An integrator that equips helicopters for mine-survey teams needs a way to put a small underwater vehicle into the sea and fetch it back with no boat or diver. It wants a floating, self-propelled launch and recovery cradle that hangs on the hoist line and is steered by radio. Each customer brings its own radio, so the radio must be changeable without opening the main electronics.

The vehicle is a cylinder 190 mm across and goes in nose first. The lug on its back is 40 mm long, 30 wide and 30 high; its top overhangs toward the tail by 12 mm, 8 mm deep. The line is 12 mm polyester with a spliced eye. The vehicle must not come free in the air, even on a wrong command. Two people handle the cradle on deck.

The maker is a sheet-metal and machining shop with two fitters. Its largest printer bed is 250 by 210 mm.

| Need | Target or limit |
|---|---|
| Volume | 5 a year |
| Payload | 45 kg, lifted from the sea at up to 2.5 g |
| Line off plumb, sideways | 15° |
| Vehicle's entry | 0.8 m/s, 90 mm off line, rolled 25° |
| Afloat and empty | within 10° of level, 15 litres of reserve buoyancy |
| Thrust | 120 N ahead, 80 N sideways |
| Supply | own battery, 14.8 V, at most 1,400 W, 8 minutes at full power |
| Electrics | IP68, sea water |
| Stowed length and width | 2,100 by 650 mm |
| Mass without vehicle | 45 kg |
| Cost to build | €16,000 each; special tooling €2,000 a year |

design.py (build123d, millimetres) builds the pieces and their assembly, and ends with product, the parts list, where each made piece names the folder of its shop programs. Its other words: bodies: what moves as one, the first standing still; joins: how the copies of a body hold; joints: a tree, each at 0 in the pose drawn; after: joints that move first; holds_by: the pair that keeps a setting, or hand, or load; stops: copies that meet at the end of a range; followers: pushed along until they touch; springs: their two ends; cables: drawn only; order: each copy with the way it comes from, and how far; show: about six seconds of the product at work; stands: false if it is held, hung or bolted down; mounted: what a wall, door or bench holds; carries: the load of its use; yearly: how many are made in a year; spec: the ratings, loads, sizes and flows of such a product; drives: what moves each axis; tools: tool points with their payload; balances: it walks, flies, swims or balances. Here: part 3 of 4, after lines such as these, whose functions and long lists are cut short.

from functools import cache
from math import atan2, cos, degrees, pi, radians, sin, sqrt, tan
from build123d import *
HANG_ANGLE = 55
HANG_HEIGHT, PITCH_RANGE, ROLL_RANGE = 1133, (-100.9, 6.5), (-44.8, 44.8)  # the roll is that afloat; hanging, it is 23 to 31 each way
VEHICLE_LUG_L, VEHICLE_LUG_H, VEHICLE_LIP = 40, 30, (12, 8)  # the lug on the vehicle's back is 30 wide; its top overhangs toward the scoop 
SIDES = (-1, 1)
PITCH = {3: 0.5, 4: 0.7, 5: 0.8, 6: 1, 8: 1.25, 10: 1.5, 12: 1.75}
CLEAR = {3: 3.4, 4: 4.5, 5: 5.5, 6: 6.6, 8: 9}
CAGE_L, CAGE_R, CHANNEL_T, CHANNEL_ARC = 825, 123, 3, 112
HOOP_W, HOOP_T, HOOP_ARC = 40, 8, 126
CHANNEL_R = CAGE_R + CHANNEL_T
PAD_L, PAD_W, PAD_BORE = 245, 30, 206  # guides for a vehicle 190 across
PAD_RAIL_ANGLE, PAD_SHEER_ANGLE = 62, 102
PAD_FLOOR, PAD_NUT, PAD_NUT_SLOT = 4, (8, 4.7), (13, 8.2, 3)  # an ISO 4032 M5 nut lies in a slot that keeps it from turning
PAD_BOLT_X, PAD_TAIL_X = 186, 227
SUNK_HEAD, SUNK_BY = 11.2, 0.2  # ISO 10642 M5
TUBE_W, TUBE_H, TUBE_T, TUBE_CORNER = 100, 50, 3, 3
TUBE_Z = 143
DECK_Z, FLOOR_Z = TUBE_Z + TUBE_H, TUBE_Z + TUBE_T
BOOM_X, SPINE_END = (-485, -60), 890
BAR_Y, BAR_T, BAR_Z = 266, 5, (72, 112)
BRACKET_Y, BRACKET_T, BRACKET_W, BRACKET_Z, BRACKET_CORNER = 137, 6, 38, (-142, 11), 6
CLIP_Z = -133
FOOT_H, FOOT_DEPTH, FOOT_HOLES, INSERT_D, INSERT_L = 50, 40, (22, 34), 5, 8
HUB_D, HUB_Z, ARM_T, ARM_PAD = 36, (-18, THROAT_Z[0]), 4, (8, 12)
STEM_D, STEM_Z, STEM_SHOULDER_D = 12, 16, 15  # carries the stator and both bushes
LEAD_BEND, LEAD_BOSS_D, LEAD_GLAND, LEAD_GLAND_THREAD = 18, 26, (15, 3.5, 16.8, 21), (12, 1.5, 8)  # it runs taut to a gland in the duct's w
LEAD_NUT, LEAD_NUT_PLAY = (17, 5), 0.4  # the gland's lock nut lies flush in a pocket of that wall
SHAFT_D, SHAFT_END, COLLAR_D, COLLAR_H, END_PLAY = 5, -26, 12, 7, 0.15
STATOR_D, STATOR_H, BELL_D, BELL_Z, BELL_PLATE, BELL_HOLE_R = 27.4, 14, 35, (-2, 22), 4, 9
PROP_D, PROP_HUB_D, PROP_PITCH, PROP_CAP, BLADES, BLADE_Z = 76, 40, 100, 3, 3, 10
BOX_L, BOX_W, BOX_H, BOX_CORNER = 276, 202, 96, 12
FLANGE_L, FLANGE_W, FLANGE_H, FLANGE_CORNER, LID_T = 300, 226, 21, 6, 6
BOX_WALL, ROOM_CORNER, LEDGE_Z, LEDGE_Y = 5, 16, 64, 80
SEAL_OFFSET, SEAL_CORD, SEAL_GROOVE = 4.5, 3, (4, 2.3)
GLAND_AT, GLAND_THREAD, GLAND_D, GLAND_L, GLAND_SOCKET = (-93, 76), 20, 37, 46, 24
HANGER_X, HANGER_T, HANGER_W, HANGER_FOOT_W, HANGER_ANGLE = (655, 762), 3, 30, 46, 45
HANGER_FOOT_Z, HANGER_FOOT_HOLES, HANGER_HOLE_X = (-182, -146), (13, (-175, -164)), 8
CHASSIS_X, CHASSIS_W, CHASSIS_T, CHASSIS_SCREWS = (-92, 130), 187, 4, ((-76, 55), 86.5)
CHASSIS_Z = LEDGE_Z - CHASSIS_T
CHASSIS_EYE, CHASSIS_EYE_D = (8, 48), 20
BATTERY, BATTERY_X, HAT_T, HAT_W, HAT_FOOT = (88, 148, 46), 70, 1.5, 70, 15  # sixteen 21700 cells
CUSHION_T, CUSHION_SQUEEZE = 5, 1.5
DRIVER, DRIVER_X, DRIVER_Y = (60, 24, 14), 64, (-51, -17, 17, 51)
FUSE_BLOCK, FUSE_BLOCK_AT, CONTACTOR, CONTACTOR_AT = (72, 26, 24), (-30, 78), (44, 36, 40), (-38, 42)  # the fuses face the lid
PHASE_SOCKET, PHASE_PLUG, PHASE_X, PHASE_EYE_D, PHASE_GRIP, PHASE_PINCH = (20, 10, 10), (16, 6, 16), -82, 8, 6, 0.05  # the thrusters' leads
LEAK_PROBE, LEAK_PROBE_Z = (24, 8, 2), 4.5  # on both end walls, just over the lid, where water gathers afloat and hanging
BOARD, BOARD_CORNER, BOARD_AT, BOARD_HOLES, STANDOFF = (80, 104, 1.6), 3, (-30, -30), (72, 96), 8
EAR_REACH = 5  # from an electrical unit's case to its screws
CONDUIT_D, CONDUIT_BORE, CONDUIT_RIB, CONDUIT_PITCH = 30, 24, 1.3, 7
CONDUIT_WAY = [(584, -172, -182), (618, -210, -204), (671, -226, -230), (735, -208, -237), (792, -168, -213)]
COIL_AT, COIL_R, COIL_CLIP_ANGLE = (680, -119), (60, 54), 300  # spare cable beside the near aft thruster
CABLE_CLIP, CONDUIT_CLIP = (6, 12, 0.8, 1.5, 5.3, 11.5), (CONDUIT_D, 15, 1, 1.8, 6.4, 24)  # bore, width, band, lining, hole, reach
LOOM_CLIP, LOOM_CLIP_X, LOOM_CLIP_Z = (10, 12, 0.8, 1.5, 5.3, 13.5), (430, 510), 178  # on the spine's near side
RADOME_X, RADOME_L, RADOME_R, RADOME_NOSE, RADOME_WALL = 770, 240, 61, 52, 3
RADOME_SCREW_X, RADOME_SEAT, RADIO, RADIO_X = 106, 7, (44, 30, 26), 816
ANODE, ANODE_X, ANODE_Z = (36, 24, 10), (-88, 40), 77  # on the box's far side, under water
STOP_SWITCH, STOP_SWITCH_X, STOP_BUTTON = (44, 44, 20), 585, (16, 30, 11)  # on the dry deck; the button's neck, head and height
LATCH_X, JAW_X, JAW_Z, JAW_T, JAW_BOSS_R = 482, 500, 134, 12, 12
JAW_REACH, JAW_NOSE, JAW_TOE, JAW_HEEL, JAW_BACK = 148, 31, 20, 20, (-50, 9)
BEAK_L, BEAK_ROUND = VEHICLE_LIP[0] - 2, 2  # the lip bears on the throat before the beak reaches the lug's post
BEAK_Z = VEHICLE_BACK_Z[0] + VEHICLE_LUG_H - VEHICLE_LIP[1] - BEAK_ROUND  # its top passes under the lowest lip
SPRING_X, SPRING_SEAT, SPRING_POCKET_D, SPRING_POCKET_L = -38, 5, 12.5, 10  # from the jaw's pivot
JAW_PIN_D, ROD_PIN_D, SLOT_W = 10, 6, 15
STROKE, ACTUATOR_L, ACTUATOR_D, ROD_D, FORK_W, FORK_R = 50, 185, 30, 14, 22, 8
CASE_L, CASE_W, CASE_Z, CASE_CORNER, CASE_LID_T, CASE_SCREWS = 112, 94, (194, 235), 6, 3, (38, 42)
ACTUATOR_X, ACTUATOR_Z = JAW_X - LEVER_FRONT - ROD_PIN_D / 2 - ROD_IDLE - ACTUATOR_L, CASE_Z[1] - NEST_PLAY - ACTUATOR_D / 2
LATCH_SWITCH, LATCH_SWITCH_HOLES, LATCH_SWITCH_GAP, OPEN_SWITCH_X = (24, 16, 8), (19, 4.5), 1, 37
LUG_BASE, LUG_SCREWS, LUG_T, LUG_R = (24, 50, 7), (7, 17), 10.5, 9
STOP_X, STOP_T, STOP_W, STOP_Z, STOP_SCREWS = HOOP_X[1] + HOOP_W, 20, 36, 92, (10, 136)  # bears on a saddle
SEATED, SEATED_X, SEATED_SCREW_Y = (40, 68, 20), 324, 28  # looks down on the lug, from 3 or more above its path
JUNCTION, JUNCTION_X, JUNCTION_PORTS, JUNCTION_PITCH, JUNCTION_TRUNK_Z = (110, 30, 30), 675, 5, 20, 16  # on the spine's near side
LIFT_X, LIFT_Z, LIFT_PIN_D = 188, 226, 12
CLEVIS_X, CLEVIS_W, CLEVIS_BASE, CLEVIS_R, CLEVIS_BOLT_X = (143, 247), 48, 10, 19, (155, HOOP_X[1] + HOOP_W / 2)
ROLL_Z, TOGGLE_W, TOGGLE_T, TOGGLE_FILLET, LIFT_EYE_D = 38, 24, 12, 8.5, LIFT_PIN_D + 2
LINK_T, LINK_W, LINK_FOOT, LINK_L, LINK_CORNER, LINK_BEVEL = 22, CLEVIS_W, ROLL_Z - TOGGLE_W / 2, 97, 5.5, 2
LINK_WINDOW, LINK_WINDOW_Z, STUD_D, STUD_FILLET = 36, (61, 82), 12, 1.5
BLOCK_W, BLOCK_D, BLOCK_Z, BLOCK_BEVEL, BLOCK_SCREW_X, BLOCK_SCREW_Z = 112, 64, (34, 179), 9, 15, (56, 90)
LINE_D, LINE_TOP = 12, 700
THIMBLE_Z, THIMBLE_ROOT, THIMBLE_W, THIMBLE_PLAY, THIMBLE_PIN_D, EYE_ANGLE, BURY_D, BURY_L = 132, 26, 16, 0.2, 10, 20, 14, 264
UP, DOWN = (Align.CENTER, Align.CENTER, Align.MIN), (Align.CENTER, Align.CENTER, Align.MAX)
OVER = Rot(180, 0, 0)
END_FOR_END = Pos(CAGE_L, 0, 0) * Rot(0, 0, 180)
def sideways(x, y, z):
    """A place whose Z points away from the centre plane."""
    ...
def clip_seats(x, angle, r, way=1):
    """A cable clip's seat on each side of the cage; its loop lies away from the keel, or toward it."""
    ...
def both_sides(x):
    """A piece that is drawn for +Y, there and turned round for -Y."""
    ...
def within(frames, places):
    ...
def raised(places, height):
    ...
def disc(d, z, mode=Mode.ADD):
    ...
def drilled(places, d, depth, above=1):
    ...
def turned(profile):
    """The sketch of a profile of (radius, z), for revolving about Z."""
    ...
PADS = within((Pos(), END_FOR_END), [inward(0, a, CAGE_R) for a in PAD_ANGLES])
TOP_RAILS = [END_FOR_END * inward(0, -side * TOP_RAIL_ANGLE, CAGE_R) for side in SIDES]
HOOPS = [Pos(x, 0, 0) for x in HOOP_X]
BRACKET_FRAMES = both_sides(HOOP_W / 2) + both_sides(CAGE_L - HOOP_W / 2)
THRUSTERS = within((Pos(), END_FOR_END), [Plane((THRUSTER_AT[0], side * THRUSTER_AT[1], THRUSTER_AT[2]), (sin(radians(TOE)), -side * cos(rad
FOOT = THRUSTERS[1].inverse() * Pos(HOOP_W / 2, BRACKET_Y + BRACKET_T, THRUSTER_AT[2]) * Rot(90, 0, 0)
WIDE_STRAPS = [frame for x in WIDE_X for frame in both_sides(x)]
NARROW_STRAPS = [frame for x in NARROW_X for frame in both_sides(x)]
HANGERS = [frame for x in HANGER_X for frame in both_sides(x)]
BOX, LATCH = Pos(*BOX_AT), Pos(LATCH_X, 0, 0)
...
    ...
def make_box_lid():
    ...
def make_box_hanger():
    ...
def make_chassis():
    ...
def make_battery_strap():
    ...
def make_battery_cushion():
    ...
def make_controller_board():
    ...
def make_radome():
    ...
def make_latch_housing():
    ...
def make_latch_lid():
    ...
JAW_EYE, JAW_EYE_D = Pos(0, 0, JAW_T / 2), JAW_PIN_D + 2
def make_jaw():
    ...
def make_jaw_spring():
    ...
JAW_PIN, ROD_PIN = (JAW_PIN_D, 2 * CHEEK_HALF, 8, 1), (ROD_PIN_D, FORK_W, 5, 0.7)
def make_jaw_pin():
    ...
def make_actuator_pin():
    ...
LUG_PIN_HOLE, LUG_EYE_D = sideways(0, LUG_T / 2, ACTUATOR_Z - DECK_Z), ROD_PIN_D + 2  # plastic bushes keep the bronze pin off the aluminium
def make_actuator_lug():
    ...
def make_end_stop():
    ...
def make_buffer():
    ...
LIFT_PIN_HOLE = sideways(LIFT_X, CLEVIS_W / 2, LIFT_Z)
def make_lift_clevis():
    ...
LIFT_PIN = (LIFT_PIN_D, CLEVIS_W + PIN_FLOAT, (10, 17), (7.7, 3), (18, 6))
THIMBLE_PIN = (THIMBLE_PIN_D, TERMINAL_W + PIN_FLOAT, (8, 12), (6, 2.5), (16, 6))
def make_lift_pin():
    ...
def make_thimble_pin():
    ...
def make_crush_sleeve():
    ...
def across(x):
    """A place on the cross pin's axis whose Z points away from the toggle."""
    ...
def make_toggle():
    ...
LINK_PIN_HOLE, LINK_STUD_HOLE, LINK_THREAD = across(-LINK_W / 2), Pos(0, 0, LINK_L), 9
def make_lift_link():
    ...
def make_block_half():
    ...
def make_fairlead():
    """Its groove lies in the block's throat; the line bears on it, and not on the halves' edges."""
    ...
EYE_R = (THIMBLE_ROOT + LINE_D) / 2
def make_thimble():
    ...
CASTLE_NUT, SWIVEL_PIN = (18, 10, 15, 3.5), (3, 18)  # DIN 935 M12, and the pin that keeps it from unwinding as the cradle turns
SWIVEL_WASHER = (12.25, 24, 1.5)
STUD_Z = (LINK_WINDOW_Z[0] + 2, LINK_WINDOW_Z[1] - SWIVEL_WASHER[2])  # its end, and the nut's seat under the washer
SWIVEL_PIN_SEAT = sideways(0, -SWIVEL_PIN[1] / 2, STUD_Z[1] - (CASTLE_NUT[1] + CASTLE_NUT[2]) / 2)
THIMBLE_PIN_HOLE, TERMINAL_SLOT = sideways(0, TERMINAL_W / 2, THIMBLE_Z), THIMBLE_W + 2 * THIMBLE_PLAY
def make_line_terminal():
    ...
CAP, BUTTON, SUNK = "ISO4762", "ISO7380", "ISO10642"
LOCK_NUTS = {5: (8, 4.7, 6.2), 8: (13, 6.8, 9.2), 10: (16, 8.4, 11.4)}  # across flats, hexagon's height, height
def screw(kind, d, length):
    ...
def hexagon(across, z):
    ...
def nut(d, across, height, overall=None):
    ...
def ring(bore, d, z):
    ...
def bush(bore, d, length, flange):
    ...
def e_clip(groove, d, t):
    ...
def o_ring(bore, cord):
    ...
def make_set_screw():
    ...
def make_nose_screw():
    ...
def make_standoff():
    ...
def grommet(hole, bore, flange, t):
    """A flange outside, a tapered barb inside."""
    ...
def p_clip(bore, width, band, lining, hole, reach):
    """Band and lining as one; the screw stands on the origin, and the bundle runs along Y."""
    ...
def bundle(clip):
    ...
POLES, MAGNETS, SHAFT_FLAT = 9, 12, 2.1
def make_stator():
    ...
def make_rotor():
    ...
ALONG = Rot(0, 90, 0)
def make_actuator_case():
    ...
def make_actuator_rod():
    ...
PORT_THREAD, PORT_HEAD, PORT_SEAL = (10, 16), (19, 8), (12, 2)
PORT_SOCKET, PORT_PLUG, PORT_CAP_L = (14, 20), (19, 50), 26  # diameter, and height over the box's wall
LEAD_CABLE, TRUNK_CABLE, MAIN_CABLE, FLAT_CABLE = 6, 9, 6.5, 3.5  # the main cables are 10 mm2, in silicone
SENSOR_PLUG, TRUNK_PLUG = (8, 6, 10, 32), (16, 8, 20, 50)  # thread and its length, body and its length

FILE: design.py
GLAND_SEAL, GLAND_BAND_Z, GLAND_BAND_W, GLAND_WORM = (24, 2), (10, 32), 7, (16, 9, 6)
SLEEVE_L, TIE, COIL_PITCH = 48, (3.6, 1.1, 6), 8  # a tie's width, thickness and head


def unit(size, hole):
    """A case with a screw ear at each end."""
    with BuildPart() as case:
        Box(*size, align=UP)
        fillet(case.edges().filter_by(Axis.Z), 2)
        chamfer(case.faces().sort_by(Axis.Z)[-1].edges(), 1)
        with BuildSketch():
            SlotCenterToCenter(size[0] + 2 * EAR_REACH, 2 * EAR_REACH - 1)
        extrude(amount=3)
        drilled(ears(size), hole, 3)
    return case.part


def brick(size, bevel=2):
    with BuildPart() as case:
        Box(*size, align=UP)
        chamfer(case.edges(), bevel)
    return case.part


def make_latch_switch():
    with BuildPart() as switch:
        Box(*LATCH_SWITCH, align=(Align.MAX, Align.CENTER, Align.MIN))
        fillet(switch.edges().filter_by(Axis.Z), 1)
        drilled(raised(LATCH_SWITCH_SCREWS, LATCH_SWITCH[2]), CLEAR[3], LATCH_SWITCH[2])
    return switch.part


def make_seated_sensor():
    with BuildPart() as sensor:
        add(brick(SEATED))
        drilled(SEATED_HOLES, CLEAR[3], SEATED[2])
    return sensor.part


def make_stop_button():
    neck, head, height = STOP_BUTTON
    with BuildPart() as button:
        disc(head, (height / 2, height))
        fillet(button.edges().sort_by(Axis.Z)[-1], 4)
        disc(neck, (0, height / 2))
    return button.part


def make_junction_box():
    with BuildPart() as junction:
        add(unit(JUNCTION, CLEAR[3]))
        for places, (thread, reach, *_) in ((JUNCTION_SOCKETS, SENSOR_PLUG), ([TRUNK_SOCKET], TRUNK_PLUG)):
            drilled(places, thread, reach + 1)
    return junction.part


def screw_plug(thread, reach, d, length):
    """A moulded plug and its coupling ring as one"""
    with BuildPart() as body:
        revolve(turned([(0, -reach), (thread / 2 - 0.5, -reach), (thread / 2, 0.5 - reach), (thread / 2, 0), (d / 2, 0), (d / 2, 0.7 * length), (0.32 * d, length), (0, length)]))
    return body.part


def port_plug(length, tail):
    """Screws onto a bulkhead socket, down to its hexagon; tail: its diameter at the far end."""
    r, bore, start, floor = PORT_PLUG[0] / 2, PORT_SOCKET[0] / 2, PORT_HEAD[1], PORT_SOCKET[1] + 1
    with BuildPart() as body:
        revolve(turned([(bore, start), (r, start), (r, (floor + length) / 2), (tail / 2, length), (0, length), (0, floor), (bore, floor)]))
    return body.part


def phase_key(pinch=0):
    with BuildSketch() as section:
        Rectangle(PHASE_PLUG[0] - pinch, PHASE_PLUG[1] - pinch)
        chamfer(section.vertices().group_by(Axis.X)[-1], 2)
    return section.sketch


def make_phase_socket():
    with BuildPart() as socket:
        add(unit(PHASE_SOCKET, CLEAR[3]))
        disc(PHASE_EYE_D - 0.5, (-CHASSIS_T - 1, 0))
        extrude(Pos(0, 0, PHASE_SOCKET[2]) * phase_key(PHASE_PINCH), -PHASE_GRIP, mode=Mode.SUBTRACT)
    return socket.part


def make_phase_plug():
    with BuildPart() as body:
        extrude(phase_key(), PHASE_PLUG[2])
    return body.part


def make_cable_tie():
    """Round two turns of the coil, which run along Z."""
    width, t, head = TIE
    with BuildPart() as tie:
        with BuildSketch():
            SlotCenterToCenter(COIL_PITCH, LEAD_CABLE + 2 * t)
            with Locations((0, LEAD_CABLE / 2)):
                Rectangle(head, head - t, align=(Align.CENTER, Align.MIN))
            SlotCenterToCenter(COIL_PITCH, LEAD_CABLE, mode=Mode.SUBTRACT)
        extrude(amount=width / 2, both=True)
    return tie.part


def seal_groove(bore, cord):
    add(ring(bore - 0.2, bore + 2.6 * cord, (0, 0.77 * cord)), mode=Mode.SUBTRACT)


def port_fitting(d, length):
    """M10 through the box's wall, with an O-ring under its hexagon."""
    with BuildPart() as fitting:
        add(hexagon(PORT_HEAD[0], (0, PORT_HEAD[1])))
        disc(d, (PORT_HEAD[1], length))
        chamfer(fitting.edges().sort_by(Axis.Z)[-1], 1.5)
        disc(PORT_THREAD[0], (-PORT_THREAD[1], 0))
        seal_groove(*PORT_SEAL)
    return fitting.part


GLAND_STEM = BOX_W / 2 - LEDGE_Y - 3


def make_conduit_gland():
    r, seat = GLAND_D / 2, GLAND_L - GLAND_SOCKET
    with BuildPart() as gland:
        revolve(turned([(TRUNK_CABLE / 2, -GLAND_STEM), (GLAND_THREAD / 2, -GLAND_STEM), (GLAND_THREAD / 2, 0), (r, 0), (r, GLAND_L - 2), (r - 2, GLAND_L),
                        (CONDUIT_D / 2 - 0.2, GLAND_L), (CONDUIT_D / 2 - 0.2, seat), (TRUNK_CABLE / 2, seat)]))
        seal_groove(*GLAND_SEAL)
    return gland.part


def make_lead_gland():
    """Body, seal and dome nut as one, drawn tight on the lead"""
    (across_flats, collar, dome, height), (d, _, reach) = LEAD_GLAND, LEAD_GLAND_THREAD
    with BuildPart() as gland:
        disc(dome, (collar + 2, height))
        fillet(gland.edges().sort_by(Axis.Z)[-1], 4)
        disc(d, (-reach, collar + 2))
        add(hexagon(across_flats, (0, collar)))
        disc(LEAD_CABLE, (-reach, height), Mode.SUBTRACT)
    return gland.part


def make_gland_band():
    """A band with its worm's housing and head on the side toward the lid."""
    length, d, head = GLAND_WORM
    with BuildPart() as band:
        disc(GLAND_D + 1.4, (0, GLAND_BAND_W))
        with Locations(Pos(0, -(GLAND_D + d) / 2, GLAND_BAND_W / 2) * ALONG):
            Box(d, d, length)
            add(hexagon(d - 2, (length / 2, length / 2 + head)))
        disc(GLAND_D, (-d, GLAND_BAND_W + d), Mode.SUBTRACT)
    return band.part


def make_lid_seal():
    with BuildPart() as seal:
        path = seal_line(0).wire()
        with BuildSketch(Plane(path @ 0, z_dir=path % 0)):
            Circle(SEAL_CORD / 2)
        sweep(path=path)
    return seal.part


CONDUIT_CLIP_SEAT = Pos(CAGE_L - HOOP_W / 2, -BRACKET_Y, CLIP_Z) * Rot(-90, 0, 0) * Rot(0, 0, 180)
CONDUIT_ENDS = ((BOX * GLAND_PORT * Pos(0, 0, GLAND_L - GLAND_SOCKET)).position, (CONDUIT_CLIP_SEAT * bundle(CONDUIT_CLIP)).position + (0, 0, 10))
CONDUIT_BEND = Edge.make_spline([CONDUIT_ENDS[0] - (0, GLAND_SOCKET + 1, 0), *map(Vector, CONDUIT_WAY), CONDUIT_ENDS[1] - (0, 0, 19)], [Vector(0, -1, 0), Vector(0, 0, 1)], scale=False)
CONDUIT_PATH = Wire([Edge.make_line(CONDUIT_ENDS[0], CONDUIT_BEND @ 0), CONDUIT_BEND, Edge.make_line(CONDUIT_BEND @ 1, CONDUIT_ENDS[1])])


def make_conduit():
    count = 2 * round(CONDUIT_PATH.length / CONDUIT_PITCH)
    stations = [Plane(CONDUIT_PATH @ (k / count), x_dir=(CONDUIT_PATH % (k / count)).cross(Vector(1, 1, -1)), z_dir=CONDUIT_PATH % (k / count)) for k in range(count + 1)]
    with BuildPart() as conduit:
        skins = [[Edge.make_circle(d / 2 - CONDUIT_RIB * (k % 2), plane) for k, plane in enumerate(stations)] for d in (CONDUIT_D, CONDUIT_BORE + 2 * CONDUIT_RIB)]
        faces = [Face.make_surface_from_curves(a, b) for rings in skins for a, b in zip(rings, rings[1:])]
        add(Solid(Shell(faces + [Face(Wire(skins[0][k]), [Wire(skins[1][k])]) for k in (0, -1)])))
    return conduit.part


def make_line():
    throat, r = THIMBLE_Z + EYE_R / sin(radians(EYE_ANGLE)), LINE_D / 2
    with BuildPart() as line:
        with BuildLine(Plane.XZ) as leg:
            Line(CenterArc((0, THIMBLE_Z), EYE_R, -90, 90 + EYE_ANGLE) @ 1, (0, throat))
        with BuildSketch(Plane.YZ):
            with Locations((0, THIMBLE_Z - EYE_R)):
                Circle(r)
        sweep(path=leg.wire())
        split(bisect_by=Plane.YZ)
        mirror(about=Plane.YZ)
        revolve(turned([(0, throat - BURY_D), (BURY_D / 2, throat - BURY_D / 2), (r, throat + BURY_L), (r, LINE_TOP), (0, LINE_TOP)]))
    return line.part


def make_swivel_nut():
    across, hexagon_h, height, slot = CASTLE_NUT
    with BuildPart() as castle:
        add(nut(STUD_D, across, height))
        with Locations((0, 0, hexagon_h)), PolarLocations(0, 3, 30):
            Box(2 * across, slot, height, align=UP, mode=Mode.SUBTRACT)
    return castle.part


# Where each copy stands, in the cradle's frame
HANG = Pos(0, 0, HANG_HEIGHT) * Rot(0, HANG_ANGLE, 0) * Pos(-LIFT_X, 0, -LIFT_Z)
PLUMB = Pos(LIFT_X, 0, LIFT_Z) * Rot(0, -HANG_ANGLE, 0)
UPRIGHT = Rot(90, 0, 0)  # stands a piece that is drawn flat
HERE = [Pos()]
DISH = 0.07  # a flat head stands so far off the channel's hollow side
WELD_GAP = 0.8
BRACKETS = within((Pos(), END_FOR_END), [Pos(0, side * (BRACKET_Y + BRACKET_T / 2), 0) * UPRIGHT for side in SIDES])
BLOCK_HALVES = within([PLUMB], both_sides(0))
JAW, ACTUATOR = Pos(JAW_X, 0, JAW_Z) * UPRIGHT, Pos(ACTUATOR_X, 0, ACTUATOR_Z)
JAW_THROAT = Pos(JAW_X - JAW_REACH + BEAK_L, 0, BEAK_Z + BEAK_ROUND + VEHICLE_LIP[1] / 2)
JAW_PIN_SEATS = within([LATCH], JAW_PIN_HOLES)
ACTUATOR_PIN_SEATS = [sideways(ACTUATOR_X + x, FORK_W / 2, ACTUATOR_Z) for x in (0, ACTUATOR_L)]
COLLAR = Pos(0, 0, SHAFT_END - END_PLAY)
BOX_PORTS = within([BOX], PORTS)
THIMBLE_PIN_SEAT, LIFT_PIN_SEATS = PLUMB * THIMBLE_PIN_HOLE, [LIFT_PIN_HOLE, PLUMB * LINK_PIN_HOLE]

HANGER_RAILS, STRAP_RAILS = within(HANGERS, HANGER_RAIL_HOLES), within(NARROW_STRAPS, [NARROW_RAIL_HOLE])
under_strap = lambda place: any((place.position - rail.position).length < PAD_W for rail in STRAP_RAILS)
PAD_BOLTS = sorted(within(PADS, [PAD_BOLT_HOLE]), key=under_strap)  # the last two take the aft straps too
SLEEVES = [Plane(at, z_dir=way).location for at, way in (((352, -36, -143), (44, 4, -27)), ((404, -76, -168), (37, -10, 34)), ((350, 8, -146), (44, 2, -27)))]
COIL_Y = {90: -126, 135: -126, 180: -121, 225: -115, 270: -112, 360: -116, 405: -127, 450: -126 - COIL_PITCH, 495: -137}  # by the angle along it; it leans in to its clip on the box
COIL = {a: (COIL_AT[0] + COIL_R[0] * cos(radians(a)), y, COIL_AT[1] + COIL_R[1] * sin(radians(a))) for a, y in COIL_Y.items()}
COIL_TIE = Plane(Vector(COIL[90]) - (0, COIL_PITCH / 2, 0), (0, 1, 0), (-1, 0, 0)).location
# Each lead is gripped by its gland, by a clip on the end hoop 30 further on, and by two more clips on its way to the box. Three of these share a bolt of a pad or a hanger.
CLIP_T, HOOP_CLIPS = 2 * CABLE_CLIP[2], within(HOOPS[::3], HOOP_CLIP_HOLES)
PAD_CLIPS, HANGER_CLIP = clip_seats(PAD_BOLT_X, PAD_RAIL_ANGLE, CHANNEL_R, -1), clip_seats(HANGER_X[0] + HANGER_HOLE_X, HANGER_ANGLE, CHANNEL_R + HANGER_T)[1]
CABLE_CLIPS = [HANGER_CLIP, COIL_CLIP_HOLE, *CHANNEL_CLIP_HOLES, *HOOP_CLIPS, *PAD_CLIPS]


def over_clips(places):
    """The seats, each raised by the tab of a cable clip that lies on it."""
    return [place * Pos(0, 0, CLIP_T * any((place.position - clip.position).length < 1 for clip in CABLE_CLIPS)) for place in places]


def from_outside(places, thickness):
    """The seat, on so much metal outside the channel, of a screw whose nut lies in a guide pad."""
    return [place * OVER * Pos(0, 0, PAD_FLOOR + CHANNEL_T + thickness) for place in places]


def from_inside(places, thickness):
    """The seat in the channel's hollow that faces a seat on so much metal outside it."""
    return [place * OVER * Pos(0, 0, thickness + CHANNEL_T + DISH) for place in places]


# Stainless pins and screws go into the aluminium with a jointing compound that keeps the sea out; screws without a lock nut, with a sealing thread-locker.
SCREWS = {  # standard, diameter, length, places
    "Hoop screw": (CAP, 5, 10, raised(within(HOOPS, HOOP_HOLES), CHANNEL_T + DISH)),
    "Pad screw": (SUNK, 5, 20, from_outside(within(PADS, PAD_HOLES), HOOP_T - SUNK_BY)),
    "Rail screw": (CAP, 5, 16, [rail * hole for rail, hand in zip(TOP_RAILS, SIDES) for hole in (*TOP_RAIL_HOLES, FUNNEL_HOLES[hand])]),
    "Pad bolt": (BUTTON, 5, 16, over_clips(from_outside(PAD_BOLTS[:-2], 0))),
    "Saddle screw": (BUTTON, 6, 20, within(HOOPS, SADDLE_LEG_HOLES)),
    "Spine screw": (CAP, 6, 16, SADDLE_SCREWS),
    "Spine bolt": (CAP, 6, 65, on_deck(FRONT_SADDLE_HOLES)),
    "End stop screw": (CAP, 6, 30, STOP_HOLES),
    "Clevis screw": (CAP, 8, 30, CLEVIS_HOLES[:1]),
    "Clevis bolt": (CAP, 8, 75, CLEVIS_HOLES[1:]),
    "Boom screw": (BUTTON, 8, 16, ROOT_HOLES),
    "Tang screw": (BUTTON, 6, 10, TANG_HOLES),
    "Tip screw": (SUNK, 5, 16, TIP_HOLES),
    "Wide strap screw": (BUTTON, 4, 8, within(WIDE_STRAPS, WIDE_BAR_HOLES)),
    "Narrow strap screw": (BUTTON, 4, 6, within(NARROW_STRAPS, NARROW_BAR_HOLES)),
    "Deck screw": (BUTTON, 3, 6, within(WIDE_STRAPS, WIDE_DECK_HOLES)),
    "Strap screw": (BUTTON, 5, 12, STRAP_RAILS[:2]),
    "Strap bolt": (BUTTON, 5, 16, STRAP_RAILS[2:]),
    "Bracket screw": (CAP, 5, 16, raised(within(BRACKET_FRAMES, SEAT_HOLES), BRACKET_T)),
    "Stay bolt": (CAP, 5, 30, raised(STAY_HOLES, BRACKET_Y + BRACKET_T - CHANNEL_R)),
    "Foot screw": (CAP, 4, 12, raised(within(THRUSTERS, FOOT_INSERTS), BRACKET_T)),
    "Propeller screw": (BUTTON, 3, 6, within(THRUSTERS, PROP_HOLES)),
    "Lid screw": (CAP, 4, 16, raised(within([BOX], LID_HOLES), LID_T)),
    "Chassis screw": (CAP, 4, 10, raised(within([BOX], LEDGE_HOLES), CHASSIS_T)),
    "Unit screw": (BUTTON, 3, 6, within([BOX], UNIT_HOLES)),
    "Battery screw": (CAP, 3, 5, within([BOX * HAT_SEAT], HAT_HOLES)),
    "Board screw": (BUTTON, 3, 6, raised(within([BOX * BOARD_SEAT], BOARD_CORNERS), STANDOFF + BOARD[2])),
    "Hanger screw": (CAP, 4, 12, within(HANGERS, HANGER_BOX_HOLES)),
    "Hanger bolt": (CAP, 5, 16, from_inside(HANGER_RAILS, HANGER_T)),
    "Clip bolt": (CAP, 5, 12, from_inside(CHANNEL_CLIP_HOLES, 0)),
    "Clip screw": (BUTTON, 5, 8, over_clips([*HOOP_CLIPS, COIL_CLIP_HOLE])),
    "Conduit clip screw": (CAP, 6, 8, raised([CONDUIT_CLIP_SEAT], 2 * CONDUIT_CLIP[2])),
    "Housing screw": (BUTTON, 5, 12, raised(within([LATCH], CHEEK_HOLES), TUBE_T)),
    "Latch lid screw": (CAP, 4, 10, raised(within([LATCH], CASE_LID_HOLES), CASE_LID_T)),
    "Switch screw": (BUTTON, 3, 12, raised(within(within([LATCH], LATCH_SWITCHES), LATCH_SWITCH_SCREWS), LATCH_SWITCH[2])),
    "Lug screw": (CAP, 3, 10, within([Pos(ACTUATOR_X, 0, DECK_Z)], LUG_HOLES)),
    "Radome screw": (BUTTON, 3, 10, within([Pos(RADOME_X, 0, DECK_Z)], RADOME_HOLES)),
    "Spine unit screw": (BUTTON, 3, 6, SPINE_UNIT_HOLES),
    "Sensor screw": (BUTTON, 3, 25, within([SEATED_SEAT], SEATED_HOLES)),
    "Loom clip screw": (BUTTON, 5, 6, raised(LOOM_CLIP_HOLES, 2 * LOOM_CLIP[2])),
    "Anode screw": (CAP, 4, 10, within(within([BOX], ANODES), ears(ANODE))),
    "Block screw": (CAP, 5, 16, within(BLOCK_HALVES, BLOCK_HOLES)),
}
NUTS = {  # nylon-insert nuts: diameter, places
    "Stay nut": (5, from_inside(CHANNEL_BOLT_HOLES[:4], 0)),
    "Strap nut": (5, from_inside(CHANNEL_BOLT_HOLES[4:], 0)),
    "Hanger nut": (5, over_clips(HANGER_RAILS)),
    "Clip nut": (5, over_clips(CHANNEL_CLIP_HOLES)),
    "Lift nut": (10, raised([p * OVER for p in LIFT_PIN_SEATS], LIFT_PIN[1] + 2)),
    "Thimble nut": (8, raised([THIMBLE_PIN_SEAT * OVER], THIMBLE_PIN[1] + 1.6)),
}
PLACES = {name: row[-1] for name, row in (SCREWS | NUTS).items()} | {
    "Channel": HERE, "Front hoop": HOOPS[:1], "Mid hoop": HOOPS[1:3], "Throat hoop": HOOPS[3:], "Scoop": [Pos(CAGE_L + WELD_GAP, 0, 0)],
    "Front saddle": HERE, "Saddle": HOOPS[1:3], "Throat saddle": HOOPS[3:], "Guide pad": PADS, "Pad nut": within(PADS, PAD_HOLES) + PAD_BOLTS, "Near top rail": TOP_RAILS[:1], "Far top rail": TOP_RAILS[1:],
    "Spine": HERE, "Boom spigot": HERE, "Spigot shim": [Pos(0, 0, FLOOR_Z + SPIGOT_H)], "Boom": HERE, "Boom float": both_sides(sum(BOOM_X) / 2), "Tip tang": [Pos(0, 0, FLOOR_Z)], "Tip": [TIP_FRAME],
    "Near float": HERE, "Far float": HERE, "Float bar": [Pos(0, side * (BAR_Y + BAR_T / 2), 0) * UPRIGHT for side in SIDES], "Wide strap": WIDE_STRAPS, "Narrow strap": NARROW_STRAPS,
    "Thruster bracket": BRACKETS, "Bracket seat": BRACKET_FRAMES, "Stay spacer": STAY_HOLES,
    "Duct": THRUSTERS, "Foot insert": within(THRUSTERS, FOOT_INSERTS), "Motor base": THRUSTERS, "Arm screw": within(THRUSTERS, ARM_HOLES),
    "Nose cone": THRUSTERS, "Nose screw": within(THRUSTERS, NOSE_HOLES), "Stator": THRUSTERS, "Rotor": THRUSTERS, "Lead gland": within(THRUSTERS, [LEAD_PORT]), "Lead nut": within(THRUSTERS, [LEAD_NUT_SEAT]),
    "Shaft bush": within(THRUSTERS, [Pos(0, 0, STEM_Z), Pos(0, 0, HUB_Z[0]) * OVER]),
    "Shaft collar": within(THRUSTERS, [COLLAR]), "Set screw": within(THRUSTERS, [COLLAR * COLLAR_HOLE * Pos(0, 0, SHAFT_FLAT + 3 - COLLAR_D / 2)]),
    "Right propeller": THRUSTERS[::2], "Left propeller": THRUSTERS[1::2],
    "Box": [BOX], "Box lid": [BOX], "Lid seal": [BOX * Pos(0, 0, SEAL_GROOVE[1] / 2)], "Box hanger": HANGERS, "Chassis": [BOX * Pos(0, 0, CHASSIS_Z)],
    "Battery cushion": [BOX * BATTERY_SEAT], "Battery": raised([BOX * BATTERY_SEAT], CUSHION_T - CUSHION_SQUEEZE), "Battery strap": [BOX * HAT_SEAT], "Speed controller": within([BOX], DRIVERS), "Fuse block": [BOX * FUSE_BLOCK_SEAT], "Contactor": [BOX * CONTACTOR_SEAT],
    "Standoff": within([BOX * BOARD_SEAT], BOARD_CORNERS) + within([BOX], BATTERY_STOPS), "Controller board": raised([BOX * BOARD_SEAT], STANDOFF),
    "Phase socket": within([BOX], PHASE_SOCKETS), "Phase plug": raised(within([BOX], PHASE_SOCKETS), PHASE_SOCKET[2] - PHASE_GRIP), "Leak probe": within([BOX], LEAK_PROBES),
    "Thruster socket": BOX_PORTS[:4], "Stop socket": BOX_PORTS[4:5], "Charge socket": BOX_PORTS[5:6], "Vent plug": BOX_PORTS[6:7], "Immersion sensor": BOX_PORTS[7:],
    "Thruster plug": BOX_PORTS[:4], "Stop plug": BOX_PORTS[4:5], "Charge cap": BOX_PORTS[5:6],
    "Port seal": raised(BOX_PORTS, 0.385 * PORT_SEAL[1]), "Port nut": raised([p * OVER for p in BOX_PORTS], BOX_WALL),
    "Conduit gland": [BOX * GLAND_PORT], "Gland seal": raised([BOX * GLAND_PORT], 0.385 * GLAND_SEAL[1]), "Gland band": [BOX * GLAND_PORT * Pos(0, 0, z) for z in GLAND_BAND_Z], "Conduit": HERE,
    "Conduit clip": [CONDUIT_CLIP_SEAT], "Cable clip": CABLE_CLIPS, "Cable sleeve": SLEEVES, "Cable tie": [COIL_TIE], "Loom clip": LOOM_CLIP_HOLES, "Chassis grommet": [BOX * Pos(*CHASSIS_EYE, LEDGE_Z)],
    "Junction box": [JUNCTION_SEAT], "Sensor plug": within([JUNCTION_SEAT], JUNCTION_SOCKETS), "Trunk plug": [JUNCTION_SEAT * TRUNK_SOCKET],
    "Stop switch": [STOP_SWITCH_SEAT], "Stop button": raised([STOP_SWITCH_SEAT], STOP_SWITCH[2]),
    "Radome": [Pos(RADOME_X, 0, DECK_Z)], "Radio modem": [RADIO_SEAT], "Anode": within([BOX], ANODES),
    "Latch housing": [LATCH], "Latch lid": [LATCH * Pos(0, 0, CASE_Z[1])], "Latch switch": within([LATCH], LATCH_SWITCHES),
    "Jaw": [JAW], "Jaw bush": [sideways(JAW_X, side * JAW_T / 2, JAW_Z) for side in SIDES],
    "Jaw spring": [Pos(JAW_X + SPRING_X, 0, JAW_Z + SPRING_SEAT)], "Jaw pin": JAW_PIN_SEATS, "Jaw pin clip": raised([p * OVER for p in JAW_PIN_SEATS], JAW_PIN[1] + 0.25),
    "Actuator lug": [Pos(ACTUATOR_X, 0, DECK_Z)], "Lug bush": [sideways(ACTUATOR_X, side * LUG_T / 2, ACTUATOR_Z) for side in SIDES], "Actuator case": [ACTUATOR], "Actuator rod": [ACTUATOR],
    "Actuator pin": ACTUATOR_PIN_SEATS, "Actuator pin clip": raised([p * OVER for p in ACTUATOR_PIN_SEATS], FORK_W + 0.25),
    "End stop": HERE, "Buffer": [Pos(STOP_X + STOP_T, 0, STOP_Z)], "Seated sensor": [SEATED_SEAT],
    "Lift clevis": HERE, "Crush sleeve": [Pos(CLEVIS_BOLT_X[1], 0, TUBE_Z)], "Lift pin": LIFT_PIN_SEATS, "Lift washer": raised([p * OVER for p in LIFT_PIN_SEATS], LIFT_PIN[1]),
    "Toggle": [PLUMB], "Toggle bush": [sideways(LIFT_X, side * TOGGLE_W / 2, LIFT_Z) for side in SIDES],
    "Lift link": [PLUMB], "Link bush": [PLUMB * across(side * TOGGLE_T / 2) for side in SIDES], "Block half": BLOCK_HALVES,
    "Line": [PLUMB], "Line terminal": [PLUMB], "Swivel washer": [PLUMB * Pos(0, 0, STUD_Z[1])], "Swivel nut": [PLUMB * Pos(0, 0, STUD_Z[1]) * OVER], "Swivel pin": [PLUMB * SWIVEL_PIN_SEAT],
    "Swivel bush": [PLUMB * Pos(0, 0, LINK_L)], "Fairlead": [PLUMB * Pos(0, 0, BLOCK_Z[1])],
    "Thimble": [PLUMB * Pos(0, 0, THIMBLE_Z) * UPRIGHT], "Thimble pin": [THIMBLE_PIN_SEAT], "Thimble washer": raised([THIMBLE_PIN_SEAT * OVER], THIMBLE_PIN[1]),
}


def hung(name, shape=None):
    """The copies of a piece, hanging on the line."""
    shape = shape or (screw(*SCREWS[name][:3]) if name in SCREWS else nut(NUTS[name][0], *LOCK_NUTS[NUTS[name][0]]))
    return [HANG * place * shape for place in PLACES[name]]


if __name__ == "__main__":
    assembly = Compound(children=[
        *hung("Channel", make_channel()),  # Channel
        *hung("Front hoop", make_front_hoop()),  # Front hoop
        *hung("Mid hoop", make_mid_hoop()),  # Mid hoop
        *hung("Throat hoop", make_throat_hoop()),  # Throat hoop
        *hung("Scoop", make_scoop()),  # Scoop
        *hung("Front saddle", make_front_saddle()),  # Front saddle
        *hung("Saddle", make_saddle()),  # Saddle
        *hung("Throat saddle", make_throat_saddle()),  # Throat saddle
        *hung("Guide pad", make_guide_pad()),  # Guide pad
        *hung("Near top rail", make_near_top_rail()),  # Near top rail
        *hung("Far top rail", make_far_top_rail()),  # Far top rail
        *hung("Spine", make_spine()),  # Spine
        *hung("Boom spigot", make_boom_spigot()),  # Boom spigot
        *hung("Spigot shim", make_spigot_shim()),  # Spigot shim
        *hung("Boom", make_boom()),  # Boom
        *hung("Boom float", make_boom_float()),  # Boom float
        *hung("Tip tang", make_tip_tang()),  # Tip tang
        *hung("Tip", make_tip()),  # Tip
        *hung("Near float", make_near_float()),  # Near float
        *hung("Far float", make_far_float()),  # Far float
        *hung("Float bar", make_float_bar()),  # Float bar
        *hung("Wide strap", make_wide_strap()),  # Wide strap
        *hung("Narrow strap", make_narrow_strap()),  # Narrow strap
        *hung("Thruster bracket", make_thruster_bracket()),  # Thruster bracket
        *hung("Bracket seat", make_bracket_seat()),  # Bracket seat
        *hung("Duct", make_duct()),  # Duct
        *hung("Motor base", make_motor_base()),  # Motor base
        *hung("Nose cone", make_nose_cone()),  # Nose cone
        *hung("Shaft collar", make_shaft_collar()),  # Shaft collar
        *hung("Right propeller", make_right_propeller()),  # Right propeller
        *hung("Left propeller", make_left_propeller()),  # Left propeller
        *hung("Box", make_box()),  # Box
        *hung("Box lid", make_box_lid()),  # Box lid
        *hung("Box hanger", make_box_hanger()),  # Box hanger
        *hung("Chassis", make_chassis()),  # Chassis
        *hung("Battery strap", make_battery_strap()),  # Battery strap
        *hung("Battery cushion", make_battery_cushion()),  # Battery cushion
        *hung("Controller board", make_controller_board()),  # Controller board
        *hung("Radome", make_radome()),  # Radome
        *hung("Latch housing", make_latch_housing()),  # Latch housing
        *hung("Latch lid", make_latch_lid()),  # Latch lid
        *hung("Jaw", make_jaw()),  # Jaw
        *hung("Jaw spring", make_jaw_spring()),  # Jaw spring
        *hung("Jaw pin", make_jaw_pin()),  # Jaw pin
        *hung("Actuator lug", make_actuator_lug()),  # Actuator lug
        *hung("Actuator pin", make_actuator_pin()),  # Actuator pin
        *hung("End stop", make_end_stop()),  # End stop
        *hung("Lift clevis", make_lift_clevis()),  # Lift clevis
        *hung("Crush sleeve", make_crush_sleeve()),  # Crush sleeve
        *hung("Lift pin", make_lift_pin()),  # Lift pin
        *hung("Toggle", make_toggle()),  # Toggle
        *hung("Lift link", make_lift_link()),  # Lift link
        *hung("Block half", make_block_half()),  # Block half
        *hung("Fairlead", make_fairlead()),  # Fairlead
        *hung("Line terminal", make_line_terminal()),  # Line terminal
        *hung("Thimble", make_thimble()),  # Thimble
        *hung("Thimble pin", make_thimble_pin()),  # Thimble pin
        *hung("Stator", make_stator()),  # Stator
        *hung("Rotor", make_rotor()),  # Rotor
        *hung("Actuator case", make_actuator_case()),  # Actuator case
        *hung("Actuator rod", make_actuator_rod()),  # Actuator rod
        *hung("Line", make_line()),  # Line
        *hung("Swivel nut", make_swivel_nut()),  # Swivel nut
        *hung("Lid seal", make_lid_seal()),  # Lid seal
        *hung("Conduit", make_conduit()),  # Conduit
        *hung("Conduit gland", make_conduit_gland()),  # Conduit gland
        *hung("Lead gland", make_lead_gland()),  # Lead gland
        *hung("Lead nut", nut(LEAD_GLAND_THREAD[0], *LEAD_NUT)),  # Lead nut
        *hung("Latch switch", make_latch_switch()),  # Latch switch
        *hung("Seated sensor", make_seated_sensor()),  # Seated sensor
        *hung("Buffer", make_buffer()),  # Buffer
        *hung("Standoff", make_standoff()),  # Standoff
        *hung("Set screw", make_set_screw()),  # Set screw
        *hung("Nose screw", make_nose_screw()),  # Nose screw
        *hung("Arm screw", screw(SUNK, 3, 12)),  # Arm screw
        *hung("Foot insert", ring(4, INSERT_D, (-INSERT_L, 0))),  # Foot insert
        *hung("Stay spacer", ring(5.3, 10, (0, BRACKET_Y - CHANNEL_R))),  # Stay spacer
        *hung("Shaft bush", bush(SHAFT_D, BUSH_SEAT_D, 5, 11)),  # Shaft bush
        *hung("Jaw bush", bush(JAW_PIN_D, JAW_EYE_D, 7, 18)),  # Jaw bush
        *hung("Toggle bush", bush(LIFT_PIN_D, LIFT_EYE_D, 12, 20)),  # Toggle bush
        *hung("Link bush", bush(LIFT_PIN_D, LIFT_EYE_D, 6, 20)),  # Link bush
        *hung("Lug bush", bush(ROD_PIN_D, LUG_EYE_D, 4, 12)),  # Lug bush
        *hung("Battery", brick(BATTERY)),  # Battery
        *hung("Speed controller", unit(DRIVER, CLEAR[3])),  # Speed controller
        *hung("Fuse block", unit(FUSE_BLOCK, CLEAR[3])),  # Fuse block
        *hung("Contactor", unit(CONTACTOR, CLEAR[3])),  # Contactor
        *hung("Radio modem", unit(RADIO, CLEAR[3])),  # Radio modem
        *hung("Anode", unit(ANODE, CLEAR[4])),  # Anode
        *hung("Junction box", make_junction_box()),  # Junction box
        *hung("Sensor plug", screw_plug(*SENSOR_PLUG)),  # Sensor plug
        *hung("Trunk plug", screw_plug(*TRUNK_PLUG)),  # Trunk plug
        *hung("Phase socket", make_phase_socket()),  # Phase socket
        *hung("Phase plug", make_phase_plug()),  # Phase plug
        *hung("Leak probe", brick(LEAK_PROBE, 0.5)),  # Leak probe
        *hung("Thruster socket", port_fitting(*PORT_SOCKET)),  # Thruster socket
        *hung("Stop socket", port_fitting(*PORT_SOCKET)),  # Stop socket
        *hung("Charge socket", port_fitting(*PORT_SOCKET)),  # Charge socket
        *hung("Thruster plug", port_plug(PORT_PLUG[1], LEAD_CABLE + 3)),  # Thruster plug
        *hung("Stop plug", port_plug(PORT_PLUG[1], LEAD_CABLE + 2)),  # Stop plug
        *hung("Charge cap", port_plug(PORT_CAP_L, PORT_SOCKET[0])),  # Charge cap
        *hung("Stop switch", unit(STOP_SWITCH, CLEAR[3])),  # Stop switch
        *hung("Stop button", make_stop_button()),  # Stop button
        *hung("Vent plug", port_fitting(16, 18)),  # Vent plug
        *hung("Immersion sensor", port_fitting(10, 18)),  # Immersion sensor
        *hung("Port seal", o_ring(*PORT_SEAL)),  # Port seal
        *hung("Port nut", nut(PORT_THREAD[0], 16, 5)),  # Port nut
        *hung("Gland seal", o_ring(*GLAND_SEAL)),  # Gland seal
        *hung("Gland band", make_gland_band()),  # Gland band
        *hung("Conduit clip", p_clip(*CONDUIT_CLIP)),  # Conduit clip

        *hung("Cable clip", p_clip(*CABLE_CLIP)),  # Cable clip
        *hung("Loom clip", p_clip(*LOOM_CLIP)),  # Loom clip
        *hung("Cable tie", make_cable_tie()),  # Cable tie
        *hung("Cable sleeve", ring(LEAD_CABLE, LEAD_CABLE + 3, (0, SLEEVE_L))),  # Cable sleeve
        *hung("Chassis grommet", grommet(CHASSIS_EYE_D, 15, 25, CHASSIS_T)),  # Chassis grommet
        *hung("Jaw pin clip", e_clip(JAW_PIN[2], 16, JAW_PIN[3])),  # Jaw pin clip
        *hung("Actuator pin clip", e_clip(ROD_PIN[2], 11, ROD_PIN[3])),  # Actuator pin clip
        *hung("Lift washer", ring(10.5, 20, (0, 2))),  # Lift washer
        *hung("Thimble washer", ring(8.4, 16, (0, 1.6))),  # Thimble washer
        *hung("Pad nut", nut(5, *PAD_NUT)),  # Pad nut
        *hung("Swivel bush", bush(STUD_D, STUD_D + 2, 12, 20)),  # Swivel bush
        *hung("Swivel washer", ring(*SWIVEL_WASHER[:2], (0, SWIVEL_WASHER[2]))),  # Swivel washer
        *hung("Swivel pin", ring(1.8, SWIVEL_PIN[0], (-SWIVEL_PIN[1], 0))),  # Swivel pin
        *hung("Hoop screw"),  # Hoop screw
        *hung("Pad screw"),  # Pad screw
        *hung("Rail screw"),  # Rail screw
        *hung("Pad bolt"),  # Pad bolt
        *hung("Saddle screw"),  # Saddle screw
        *hung("Spine screw"),  # Spine screw
        *hung("Spine bolt"),  # Spine bolt
        *hung("End stop screw"),  # End stop screw
        *hung("Clevis screw"),  # Clevis screw
        *hung("Clevis bolt"),  # Clevis bolt
        *hung("Boom screw"),  # Boom screw
        *hung("Tang screw"),  # Tang screw
        *hung("Tip screw"),  # Tip screw
        *hung("Wide strap screw"),  # Wide strap screw
        *hung("Narrow strap screw"),  # Narrow strap screw
        *hung("Deck screw"),  # Deck screw
        *hung("Strap screw"),  # Strap screw
        *hung("Strap bolt"),  # Strap bolt
        *hung("Bracket screw"),  # Bracket screw
        *hung("Stay bolt"),  # Stay bolt
        *hung("Foot screw"),  # Foot screw
        *hung("Propeller screw"),  # Propeller screw
        *hung("Lid screw"),  # Lid screw
        *hung("Chassis screw"),  # Chassis screw
        *hung("Unit screw"),  # Unit screw
        *hung("Battery screw"),  # Battery screw
        *hung("Board screw"),  # Board screw
        *hung("Hanger screw"),  # Hanger screw
        *hung("Hanger bolt"),  # Hanger bolt
        *hung("Clip bolt"),  # Clip bolt
        *hung("Clip screw"),  # Clip screw
        *hung("Conduit clip screw"),  # Conduit clip screw
        *hung("Housing screw"),  # Housing screw
        *hung("Latch lid screw"),  # Latch lid screw
        *hung("Switch screw"),  # Switch screw
        *hung("Lug screw"),  # Lug screw
        *hung("Radome screw"),  # Radome screw
        *hung("Spine unit screw"),  # Spine unit screw
        *hung("Sensor screw"),  # Sensor screw
        *hung("Loom clip screw"),  # Loom clip screw
        *hung("Anode screw"),  # Anode screw
        *hung("Block screw"),  # Block screw
        *hung("Stay nut"),  # Stay nut
        *hung("Strap nut"),  # Strap nut
        *hung("Hanger nut"),  # Hanger nut
        *hung("Clip nut"),  # Clip nut
        *hung("Lift nut"),  # Lift nut
        *hung("Thimble nut"),  # Thimble nut
    ])


def copies(*names, share=(0, 1)):
    """The copies' names; share picks the k-th of n equal lots of each piece."""
    k, n = share
    return [f"{name}-{i + 1}" for name in names for i in range(len(PLACES[name]) * k // n, len(PLACES[name]) * (k + 1) // n)]


def place_of(copy):
    name, number = copy.rsplit("-", 1)
    return PLACES[name][int(number) - 1]


def point(place, at=(0, 0, 0)):
    return [round(v, 3) for v in (HANG * place * Pos(*at)).position]


def direction(place, way):
    return [round(v, 4) + 0.0 for v in ((HANG * place * Pos(*way)).position - (HANG * place).position).normalized()]


def put(names, way=(0, 0, 1), travel=40, **more):
    """Steps that bring each copy in from a direction of its own frame; copies that come the same way share a step."""
    steps = {}
    for copy in copies(names) if isinstance(names, str) else names:
        steps.setdefault(tuple(direction(place_of(copy), way)), []).append(copy)
    return [{"put": batch, "from": list(way), "travel": travel, **more} for way, batch in steps.items()]


def fasten(*names, share=(0, 1)):
    return [step for name in names for step in put(copies(name, share=share), travel=(SCREWS[name][2] if name in SCREWS else 16) + 5)]


def from_above(name):
    """Down through the cage's open top, and outward onto its bolt."""
    return [{"put": [copy], "path": [[40 * v for v in direction(place_of(copy), Z)], [200 * v for v in direction(Pos(), Z)]]} for copy in copies(name)]


def built(name, steps, place, way, travel):
    """A group that is built aside and then brought in."""
    return [{"group": name, "steps": steps}, {"put": ["@" + name], "from": direction(place, way), "travel": travel}]


def first(name):
    return [{"put": [name if "-" in name else name + "-1"]}]


X, Y, Z, BACK, NEAR, BELOW = (1, 0, 0), (0, 1, 0), (0, 0, 1), (-1, 0, 0), (0, -1, 0), (0, 0, -1)
PROPELLERS = ["Right propeller-1", "Left propeller-1", "Right propeller-2", "Left propeller-2"]
SPINS = ["near front propeller", "far front propeller", "far aft propeller", "near aft propeller"]


def thruster_steps(k):
    own = lambda *names: copies(*names, share=(k, 4))
    motor = [*first(own("Motor base")[0]), *put(own("Shaft bush")), *put(own("Stator", "Rotor"), travel=60), *put(own("Shaft collar"), BELOW), *put(own("Set screw"), travel=8),
             *put([PROPELLERS[k]]), *fasten("Propeller screw", share=(k, 4)), *put(own("Nose cone"), BELOW), *put(own("Nose screw"))]
    steps = [*first(own("Duct")[0]), *put(own("Foot insert")), *built(f"motor {k + 1}", motor, THRUSTERS[k], BELOW, 100), *put(own("Arm screw")),
             *put(own("Lead nut"), travel=10), *put(own("Lead gland"), travel=15),
             {"put": own("Thruster bracket"), "from": direction(THRUSTERS[k] * FOOT, Z), "travel": 40}, *fasten("Foot screw", share=(k, 4))]
    return built(f"thruster {k + 1}", steps, STAY_HOLES[k], Z, 200)


ARCH_STEPS = [
    *first("Saddle"), *built("end stop", [*first("End stop"), *put("Buffer", X)], Pos(), X, 40), *fasten("End stop screw"),
    *put("Near top rail"), *put("Far top rail"), *put(["Saddle-2", "Throat saddle-1"], travel=120), *fasten("Rail screw"),
]
LATCH_STEPS = [*first("Latch housing"), *put(["Jaw pin-2"], travel=60), *put(["Jaw pin clip-2"], BACK, 20), *put("Latch switch", travel=50), *fasten("Switch screw")]
JAW_STEPS = [*first("Jaw"), *put("Jaw bush"), *put("Jaw spring")]
ACTUATOR_STEPS = [{"put": copies("Actuator case", "Actuator rod")}, *put(["Actuator pin-2"]), *put(["Actuator pin clip-2"], BACK, 12)]
SPINE_STEPS = [
    *first("Spine"), *built("latch", LATCH_STEPS, Pos(), Z, 120), *fasten("Housing screw"),
    *built("jaw", JAW_STEPS, Pos(), BELOW, 130), *put(["Jaw pin-1"], travel=60), *put(["Jaw pin clip-1"], BACK, 20),
    *put("Actuator lug"), *fasten("Lug screw"), *put("Lug bush", travel=15), *built("actuator", ACTUATOR_STEPS, Pos(), Z, 60),
    *put(["Actuator pin-1"]), *put(["Actuator pin clip-1"], BACK, 12), *put("Latch lid"), *fasten("Latch lid screw"), *put("Seated sensor"), *fasten("Sensor screw"),
    *put("Radio modem"), *put(copies("Stop switch", "Stop button")), *put("Junction box"), *fasten("Spine unit screw"), *put("Sensor plug"), *put("Loom clip"), *fasten("Loom clip screw"),
    *built("spigot", [*first("Boom spigot"), *put("Spigot shim")], Pos(), BACK, 250),
]
CHASSIS_STEPS = [
    *first("Chassis"), *put("Chassis grommet"), *put("Speed controller"), *put("Fuse block"), *put("Contactor"), *put("Phase socket"), *fasten("Unit screw"),
    *put("Battery cushion"), *put("Battery"), *put("Battery strap", travel=60), *fasten("Battery screw"), *put("Standoff"), *put("Controller board"), *fasten("Board screw"),
]
BOX_STEPS = [
    *first("Box"), *put("Port seal"), *put(copies("Thruster socket", "Stop socket", "Charge socket", "Vent plug", "Immersion sensor")), *put("Port nut", travel=15),
    *put("Gland seal"), *put("Conduit gland"), *built("chassis", CHASSIS_STEPS, Pos(), BELOW, 110), *fasten("Chassis screw"), *put("Phase plug", travel=60), *put("Leak probe", travel=5),
    *put("Lid seal", BELOW), *put("Box lid", BELOW), *fasten("Lid screw"), *put("Gland band"), *put("Anode"), *fasten("Anode screw"), *put("Charge cap"),
]
BOOM_STEPS = [
    *first("Boom"), *put("Boom float", Y, 80), *put("Tip tang", BACK, 100), *fasten("Tang screw"), *put("Tip", travel=100), *fasten("Tip screw"),
]
EYE_STEPS = [*first("Thimble"), {"put": copies("Line"), "in_place": "tied"}, *put("Fairlead", travel=LINE_TOP)]
TOGGLE_STEPS = [*first("Toggle"), *put("Toggle bush"), *put("Link bush")]
BLOCK_STEPS = [
    *first("Lift link"), *put("Swivel bush"), *put("Swivel washer", NEAR), *put("Swivel nut", NEAR), *put("Line terminal", travel=50), *put("Swivel pin"),
    *built("toggle", TOGGLE_STEPS, PLUMB, BELOW, 40), *put(["Lift pin-2"], travel=80), *put(["Lift washer-2"]), *fasten("Lift nut", share=(1, 2)),
    *built("eye", EYE_STEPS, PLUMB, Z, 60), *put("Thimble pin", travel=50), *put("Thimble washer"), *fasten("Thimble nut"), *put("Block half", Y), *fasten("Block screw"),
]
ORDER = [  # each lead comes with its unit and is laid from outside, a thruster's after it has been threaded through its gland; only its plug and clips have a step
    *first("Channel"), *put(["Mid hoop-1"], BACK, 300), *put(["Mid hoop-2"], X, 300), *put("Front hoop", BACK, 60),
    *built("scoop", [*first("Throat hoop"), *put("Scoop", X)], Pos(), X, 60), *fasten("Hoop screw"),
    *put("Guide pad"), *put(copies("Pad nut")[:-len(PAD_BOLTS)], travel=25), *fasten("Pad screw"),
    *put("Bracket seat", Y), *[step for k in range(4) for step in thruster_steps(k)], *fasten("Bracket screw"), *put("Stay spacer", Y, 30), *fasten("Stay bolt"), *from_above("Stay nut"),
    *put(copies("Cable clip")[2:], travel=15), *put(copies("Pad nut")[-len(PAD_BOLTS):-2], travel=25), *fasten("Pad bolt", "Clip bolt", "Clip nut"), *put(copies("Clip screw")[:-1], travel=13),
    *put("Box hanger", (0, 1, -1), 60), *put(["Cable clip-1"], travel=15), *fasten("Hanger bolt", "Hanger nut"), *built("box", BOX_STEPS, Pos(), BELOW, 100), *fasten("Hanger screw"),
    *put(["Cable clip-2"], travel=15), *put(copies("Clip screw")[-1:], travel=13), *put("Thruster plug"),
    *put("Conduit", NEAR, 60), *put("Conduit clip", NEAR, 30), *fasten("Conduit clip screw"), *put("Cable sleeve", X), *put("Cable tie", BACK),
    *put("Front saddle", travel=120), *built("arches", ARCH_STEPS, Pos(), Z, 120), *fasten("Saddle screw"),
    *built("spine", SPINE_STEPS, Pos(), Z, 100), *put("Spine screw", travel=70), *fasten("Spine bolt"), *put("Crush sleeve", travel=60), *put("Lift clevis"), *fasten("Clevis screw", "Clevis bolt"),
    *put("Trunk plug"), *put("Stop plug"), *put("Near float", NEAR, 100), *put("Far float", Y, 100), *put(["Float bar-1"], Z), *put(["Float bar-2"], BELOW),
    *put("Wide strap", (0, 1, 1), 100), *put("Narrow strap", (0, 2, -1), 100), *put(copies("Pad nut")[-2:], travel=25),
    *fasten("Wide strap screw", "Deck screw", "Narrow strap screw", "Strap screw", "Strap nut", "Strap bolt"), *put("Radome", travel=80), *put("Radome screw"),
    *built("boom", BOOM_STEPS, Pos(), BACK, 120), *fasten("Boom screw"),
    *built("block", BLOCK_STEPS, PLUMB, Z, 80), *put(["Lift pin-1"], travel=80), *put(["Lift washer-1"]), *fasten("Lift nut", share=(0, 2)),
]
BODIES = {
    "line": copies("Line", "Thimble", "Thimble pin", "Thimble washer", "Thimble nut", "Line terminal", "Swivel nut", "Swivel pin"),
    "block": copies("Lift link", "Swivel bush", "Block half", "Block screw", "Swivel washer", "Fairlead") + copies("Lift pin", "Lift washer", "Lift nut", share=(1, 2)),
    "toggle": copies("Toggle", "Toggle bush", "Link bush"),
    "jaw": copies("Jaw", "Jaw bush"),
    "rod": ["Actuator rod-1", "Actuator pin-2", "Actuator pin clip-2"],
    **{spin: [PROPELLERS[k], *copies("Rotor", "Shaft collar", "Set screw", "Propeller screw", share=(k, 4))] for k, spin in enumerate(SPINS)},
}
BODIES["cradle"] = [copy for copy in copies(*PLACES) if not any(copy in body for body in BODIES.values())]


def made(material, finish, *names):
    return {name: {"folder": name.lower().replace(" ", "_"), "material": material, "finish": finish} for name in names}


def bought(what, material, finish, grams=None, threads=(), **more):
    """threads: (male, diameter, pitch, place, length along the place's -Z)."""
    cut = [{"male": male, "d": d, "pitch": pitch, "from": list(place.position), "to": list((place * Pos(0, 0, -length)).position)} for male, d, pitch, place, length in threads]
    return {"bought": what, "material": material, "finish": finish, **({"grams": grams} if grams else {}), **({"threads": cut} if cut else {}), **more}


SHEET, PLATE, STEEL = "aluminium 5052-H32", "aluminium 6061-T6", "stainless steel 316"
BRIGHT, SATIN, BLACK, ORANGE = "stainless steel", "aluminium", "#1c1c1e plastic", "#f4511e paint"
BUSH = ("acetal (POM)", "dark grey plastic")  # does not swell in the sea
LOAD_BUSH = ("PPS-GF40", "dark grey plastic")
RUBBER = ("rubber NBR", "black rubber")
PORT_STEM = [(True, PORT_THREAD[0], PITCH[PORT_THREAD[0]], Pos(), PORT_THREAD[1])]
SOCKET_THREADS = [*PORT_STEM, (True, PORT_SOCKET[0], 1, Pos(0, 0, PORT_SOCKET[1] - 1.5), PORT_SOCKET[1] - 1.5 - PORT_HEAD[1])]
PLUG_THREAD = [(False, PORT_SOCKET[0], 1, Pos(0, 0, PORT_SOCKET[1] + 1), PORT_SOCKET[1] + 1 - PORT_HEAD[1])]
STOP_NAME = "boxed emergency stop button, latching, twist to release, 24 V 5 A, IP68"
MOTOR = "flooded brushless outrunner motor 2814, 14.8 V, 25 A, 470 KV, coated for sea water"
ACTUATOR_NAME = "sealed electric linear actuator 12 V, 200 N, 17 mm/s, stroke 50, gearbox 20:1, with end switches, IP68"

PIECES = {
    **made(SHEET, SATIN, "Channel", "Front hoop", "Mid hoop", "Throat hoop", "Scoop", "Float bar", "Wide strap", "Box hanger", "Chassis", "Battery strap", "Latch lid", "Spigot shim"),
    **made(PLATE, SATIN, "Front saddle", "Saddle", "Throat saddle", "Spine", "Boom spigot", "Boom", "Tip tang", "Thruster bracket", "Bracket seat", "Box", "Box lid", "Latch housing", "Actuator lug", "End stop", "Lift clevis", "Crush sleeve"),
    **made(STEEL, BRIGHT, "Narrow strap", "Shaft collar", "Jaw", "Jaw pin", "Lift pin", "Toggle", "Lift link", "Line terminal", "Thimble", "Thimble pin"),
    **made("stainless steel 304", BRIGHT, "Jaw spring"),
    **made("phosphor bronze", "bronze", "Actuator pin"),
    **made("foam", ORANGE, "Near float", "Far float", "Boom float"),
    **made("HDPE", BLACK, "Guide pad", "Near top rail", "Far top rail", "Block half"),
    **made("acetal (POM)", "#e4e4e0 plastic", "Fairlead"),
    **made("ASA", "#f0f0ec plastic", "Tip", "Radome"),
    **made("ASA", BLACK, "Duct", "Motor base", "Nose cone"),
    **made("PETG", "#1f66b4 plastic", "Right propeller", "Left propeller"),
    **made(*RUBBER, "Buffer"),
    **made("foam", "black rubber", "Battery cushion"),
    **made("FR4", "green plastic", "Controller board"),
    **{name: bought(f"{kind} M{d}x{length}", STEEL, BRIGHT) for name, (kind, d, length, _) in SCREWS.items()},
    **{name: bought(f"ISO7040 M{d}", STEEL, BRIGHT) for name, (d, _) in NUTS.items()},
    "Stator": bought(MOTOR, "copper", BLACK, 55),
    "Rotor": bought(MOTOR, STEEL, "blackened steel", 65, [(False, 3, PITCH[3], place, BELL_PLATE) for place in raised(PROP_HOLES, -PROP_CAP)]),
    "Actuator case": bought(ACTUATOR_NAME, STEEL, BRIGHT, 420),
    "Actuator rod": bought(ACTUATOR_NAME, STEEL, BRIGHT, 110),
    "Line": bought("hoist line, 12 mm single-braid polyester rope, 25 kN, with a spliced eye", "polyester", "#f4511e plastic", 90),
    "Swivel nut": bought("slotted nut DIN 935 M12", STEEL, BRIGHT, 18, [(False, STUD_D, PITCH[STUD_D], Pos(0, 0, CASTLE_NUT[2]), CASTLE_NUT[2])]),
    "Swivel pin": bought("slotted spring pin ISO 8752 3 x 18, stainless", "stainless spring steel 301", BRIGHT),
    "Swivel washer": bought("bronze thrust washer 12 x 24 x 1.5", "phosphor bronze", "bronze"),
    "Lift washer": bought("ISO7089 M10", STEEL, BRIGHT),
    "Thimble washer": bought("ISO7089 M8", STEEL, BRIGHT),
    "Pad nut": bought("ISO4032 M5", STEEL, BRIGHT),
    "Shaft bush": bought("flanged plain bush 5 x 7 x 5, flange 11, plastic", *BUSH),
    "Jaw bush": bought("flanged plain bush 10 x 12 x 7, flange 18, fibre-filled plastic for use under water, 75 MPa", *LOAD_BUSH),
    "Link bush": bought("flanged plain bush 12 x 14 x 6, flange 20, fibre-filled plastic for use under water, 75 MPa", *LOAD_BUSH),
    "Lug bush": bought("flanged plain bush 6 x 8 x 4, flange 12, plastic", *BUSH),
    **{name: bought("flanged plain bush 12 x 14 x 12, flange 20, fibre-filled plastic for use under water, 75 MPa", *LOAD_BUSH) for name in ("Toggle bush", "Swivel bush")},
    "Set screw": bought("ISO4026 M3x3", STEEL, BRIGHT),
    "Nose screw": bought("TAPPING 2.9x16", STEEL, BRIGHT),
    "Arm screw": bought("countersunk thread-forming screw for plastics 3 x 12", STEEL, BRIGHT, 0.6, [(True, 3, -1.3, Pos(0, 0, -1.5), 10.5)]),
    "Foot insert": bought(f"INSERT M4x{INSERT_L}", "brass", "brass"),
    "Stay spacer": bought("aluminium round spacer M5 x 11, plain, outside 10", "aluminium", SATIN),
    "Jaw pin clip": bought(f"DIN6799 {JAW_PIN[2]}", STEEL, BRIGHT),
    "Actuator pin clip": bought(f"DIN6799 {ROD_PIN[2]}", STEEL, BRIGHT),
    "Latch switch": bought("inductive proximity switch, block 24 x 16 x 8, end face, range 2 mm on all metals, 10 to 30 V, NPN, IP68", "PBT-GF30", BLACK, 10),
    "Seated sensor": bought("inductive proximity switch, flat 68 x 40 x 20, range 25 mm on all metals, 10 to 30 V, NPN, IP68", "PBT-GF30", BLACK, 80),
    "Battery": bought("lithium-ion battery pack 14.8 V 18 Ah, 120 A, with protection and balancing board, thermistor, a fused 5 A second lead and a 10 A charge port", "PVC", "blue plastic", 1200),
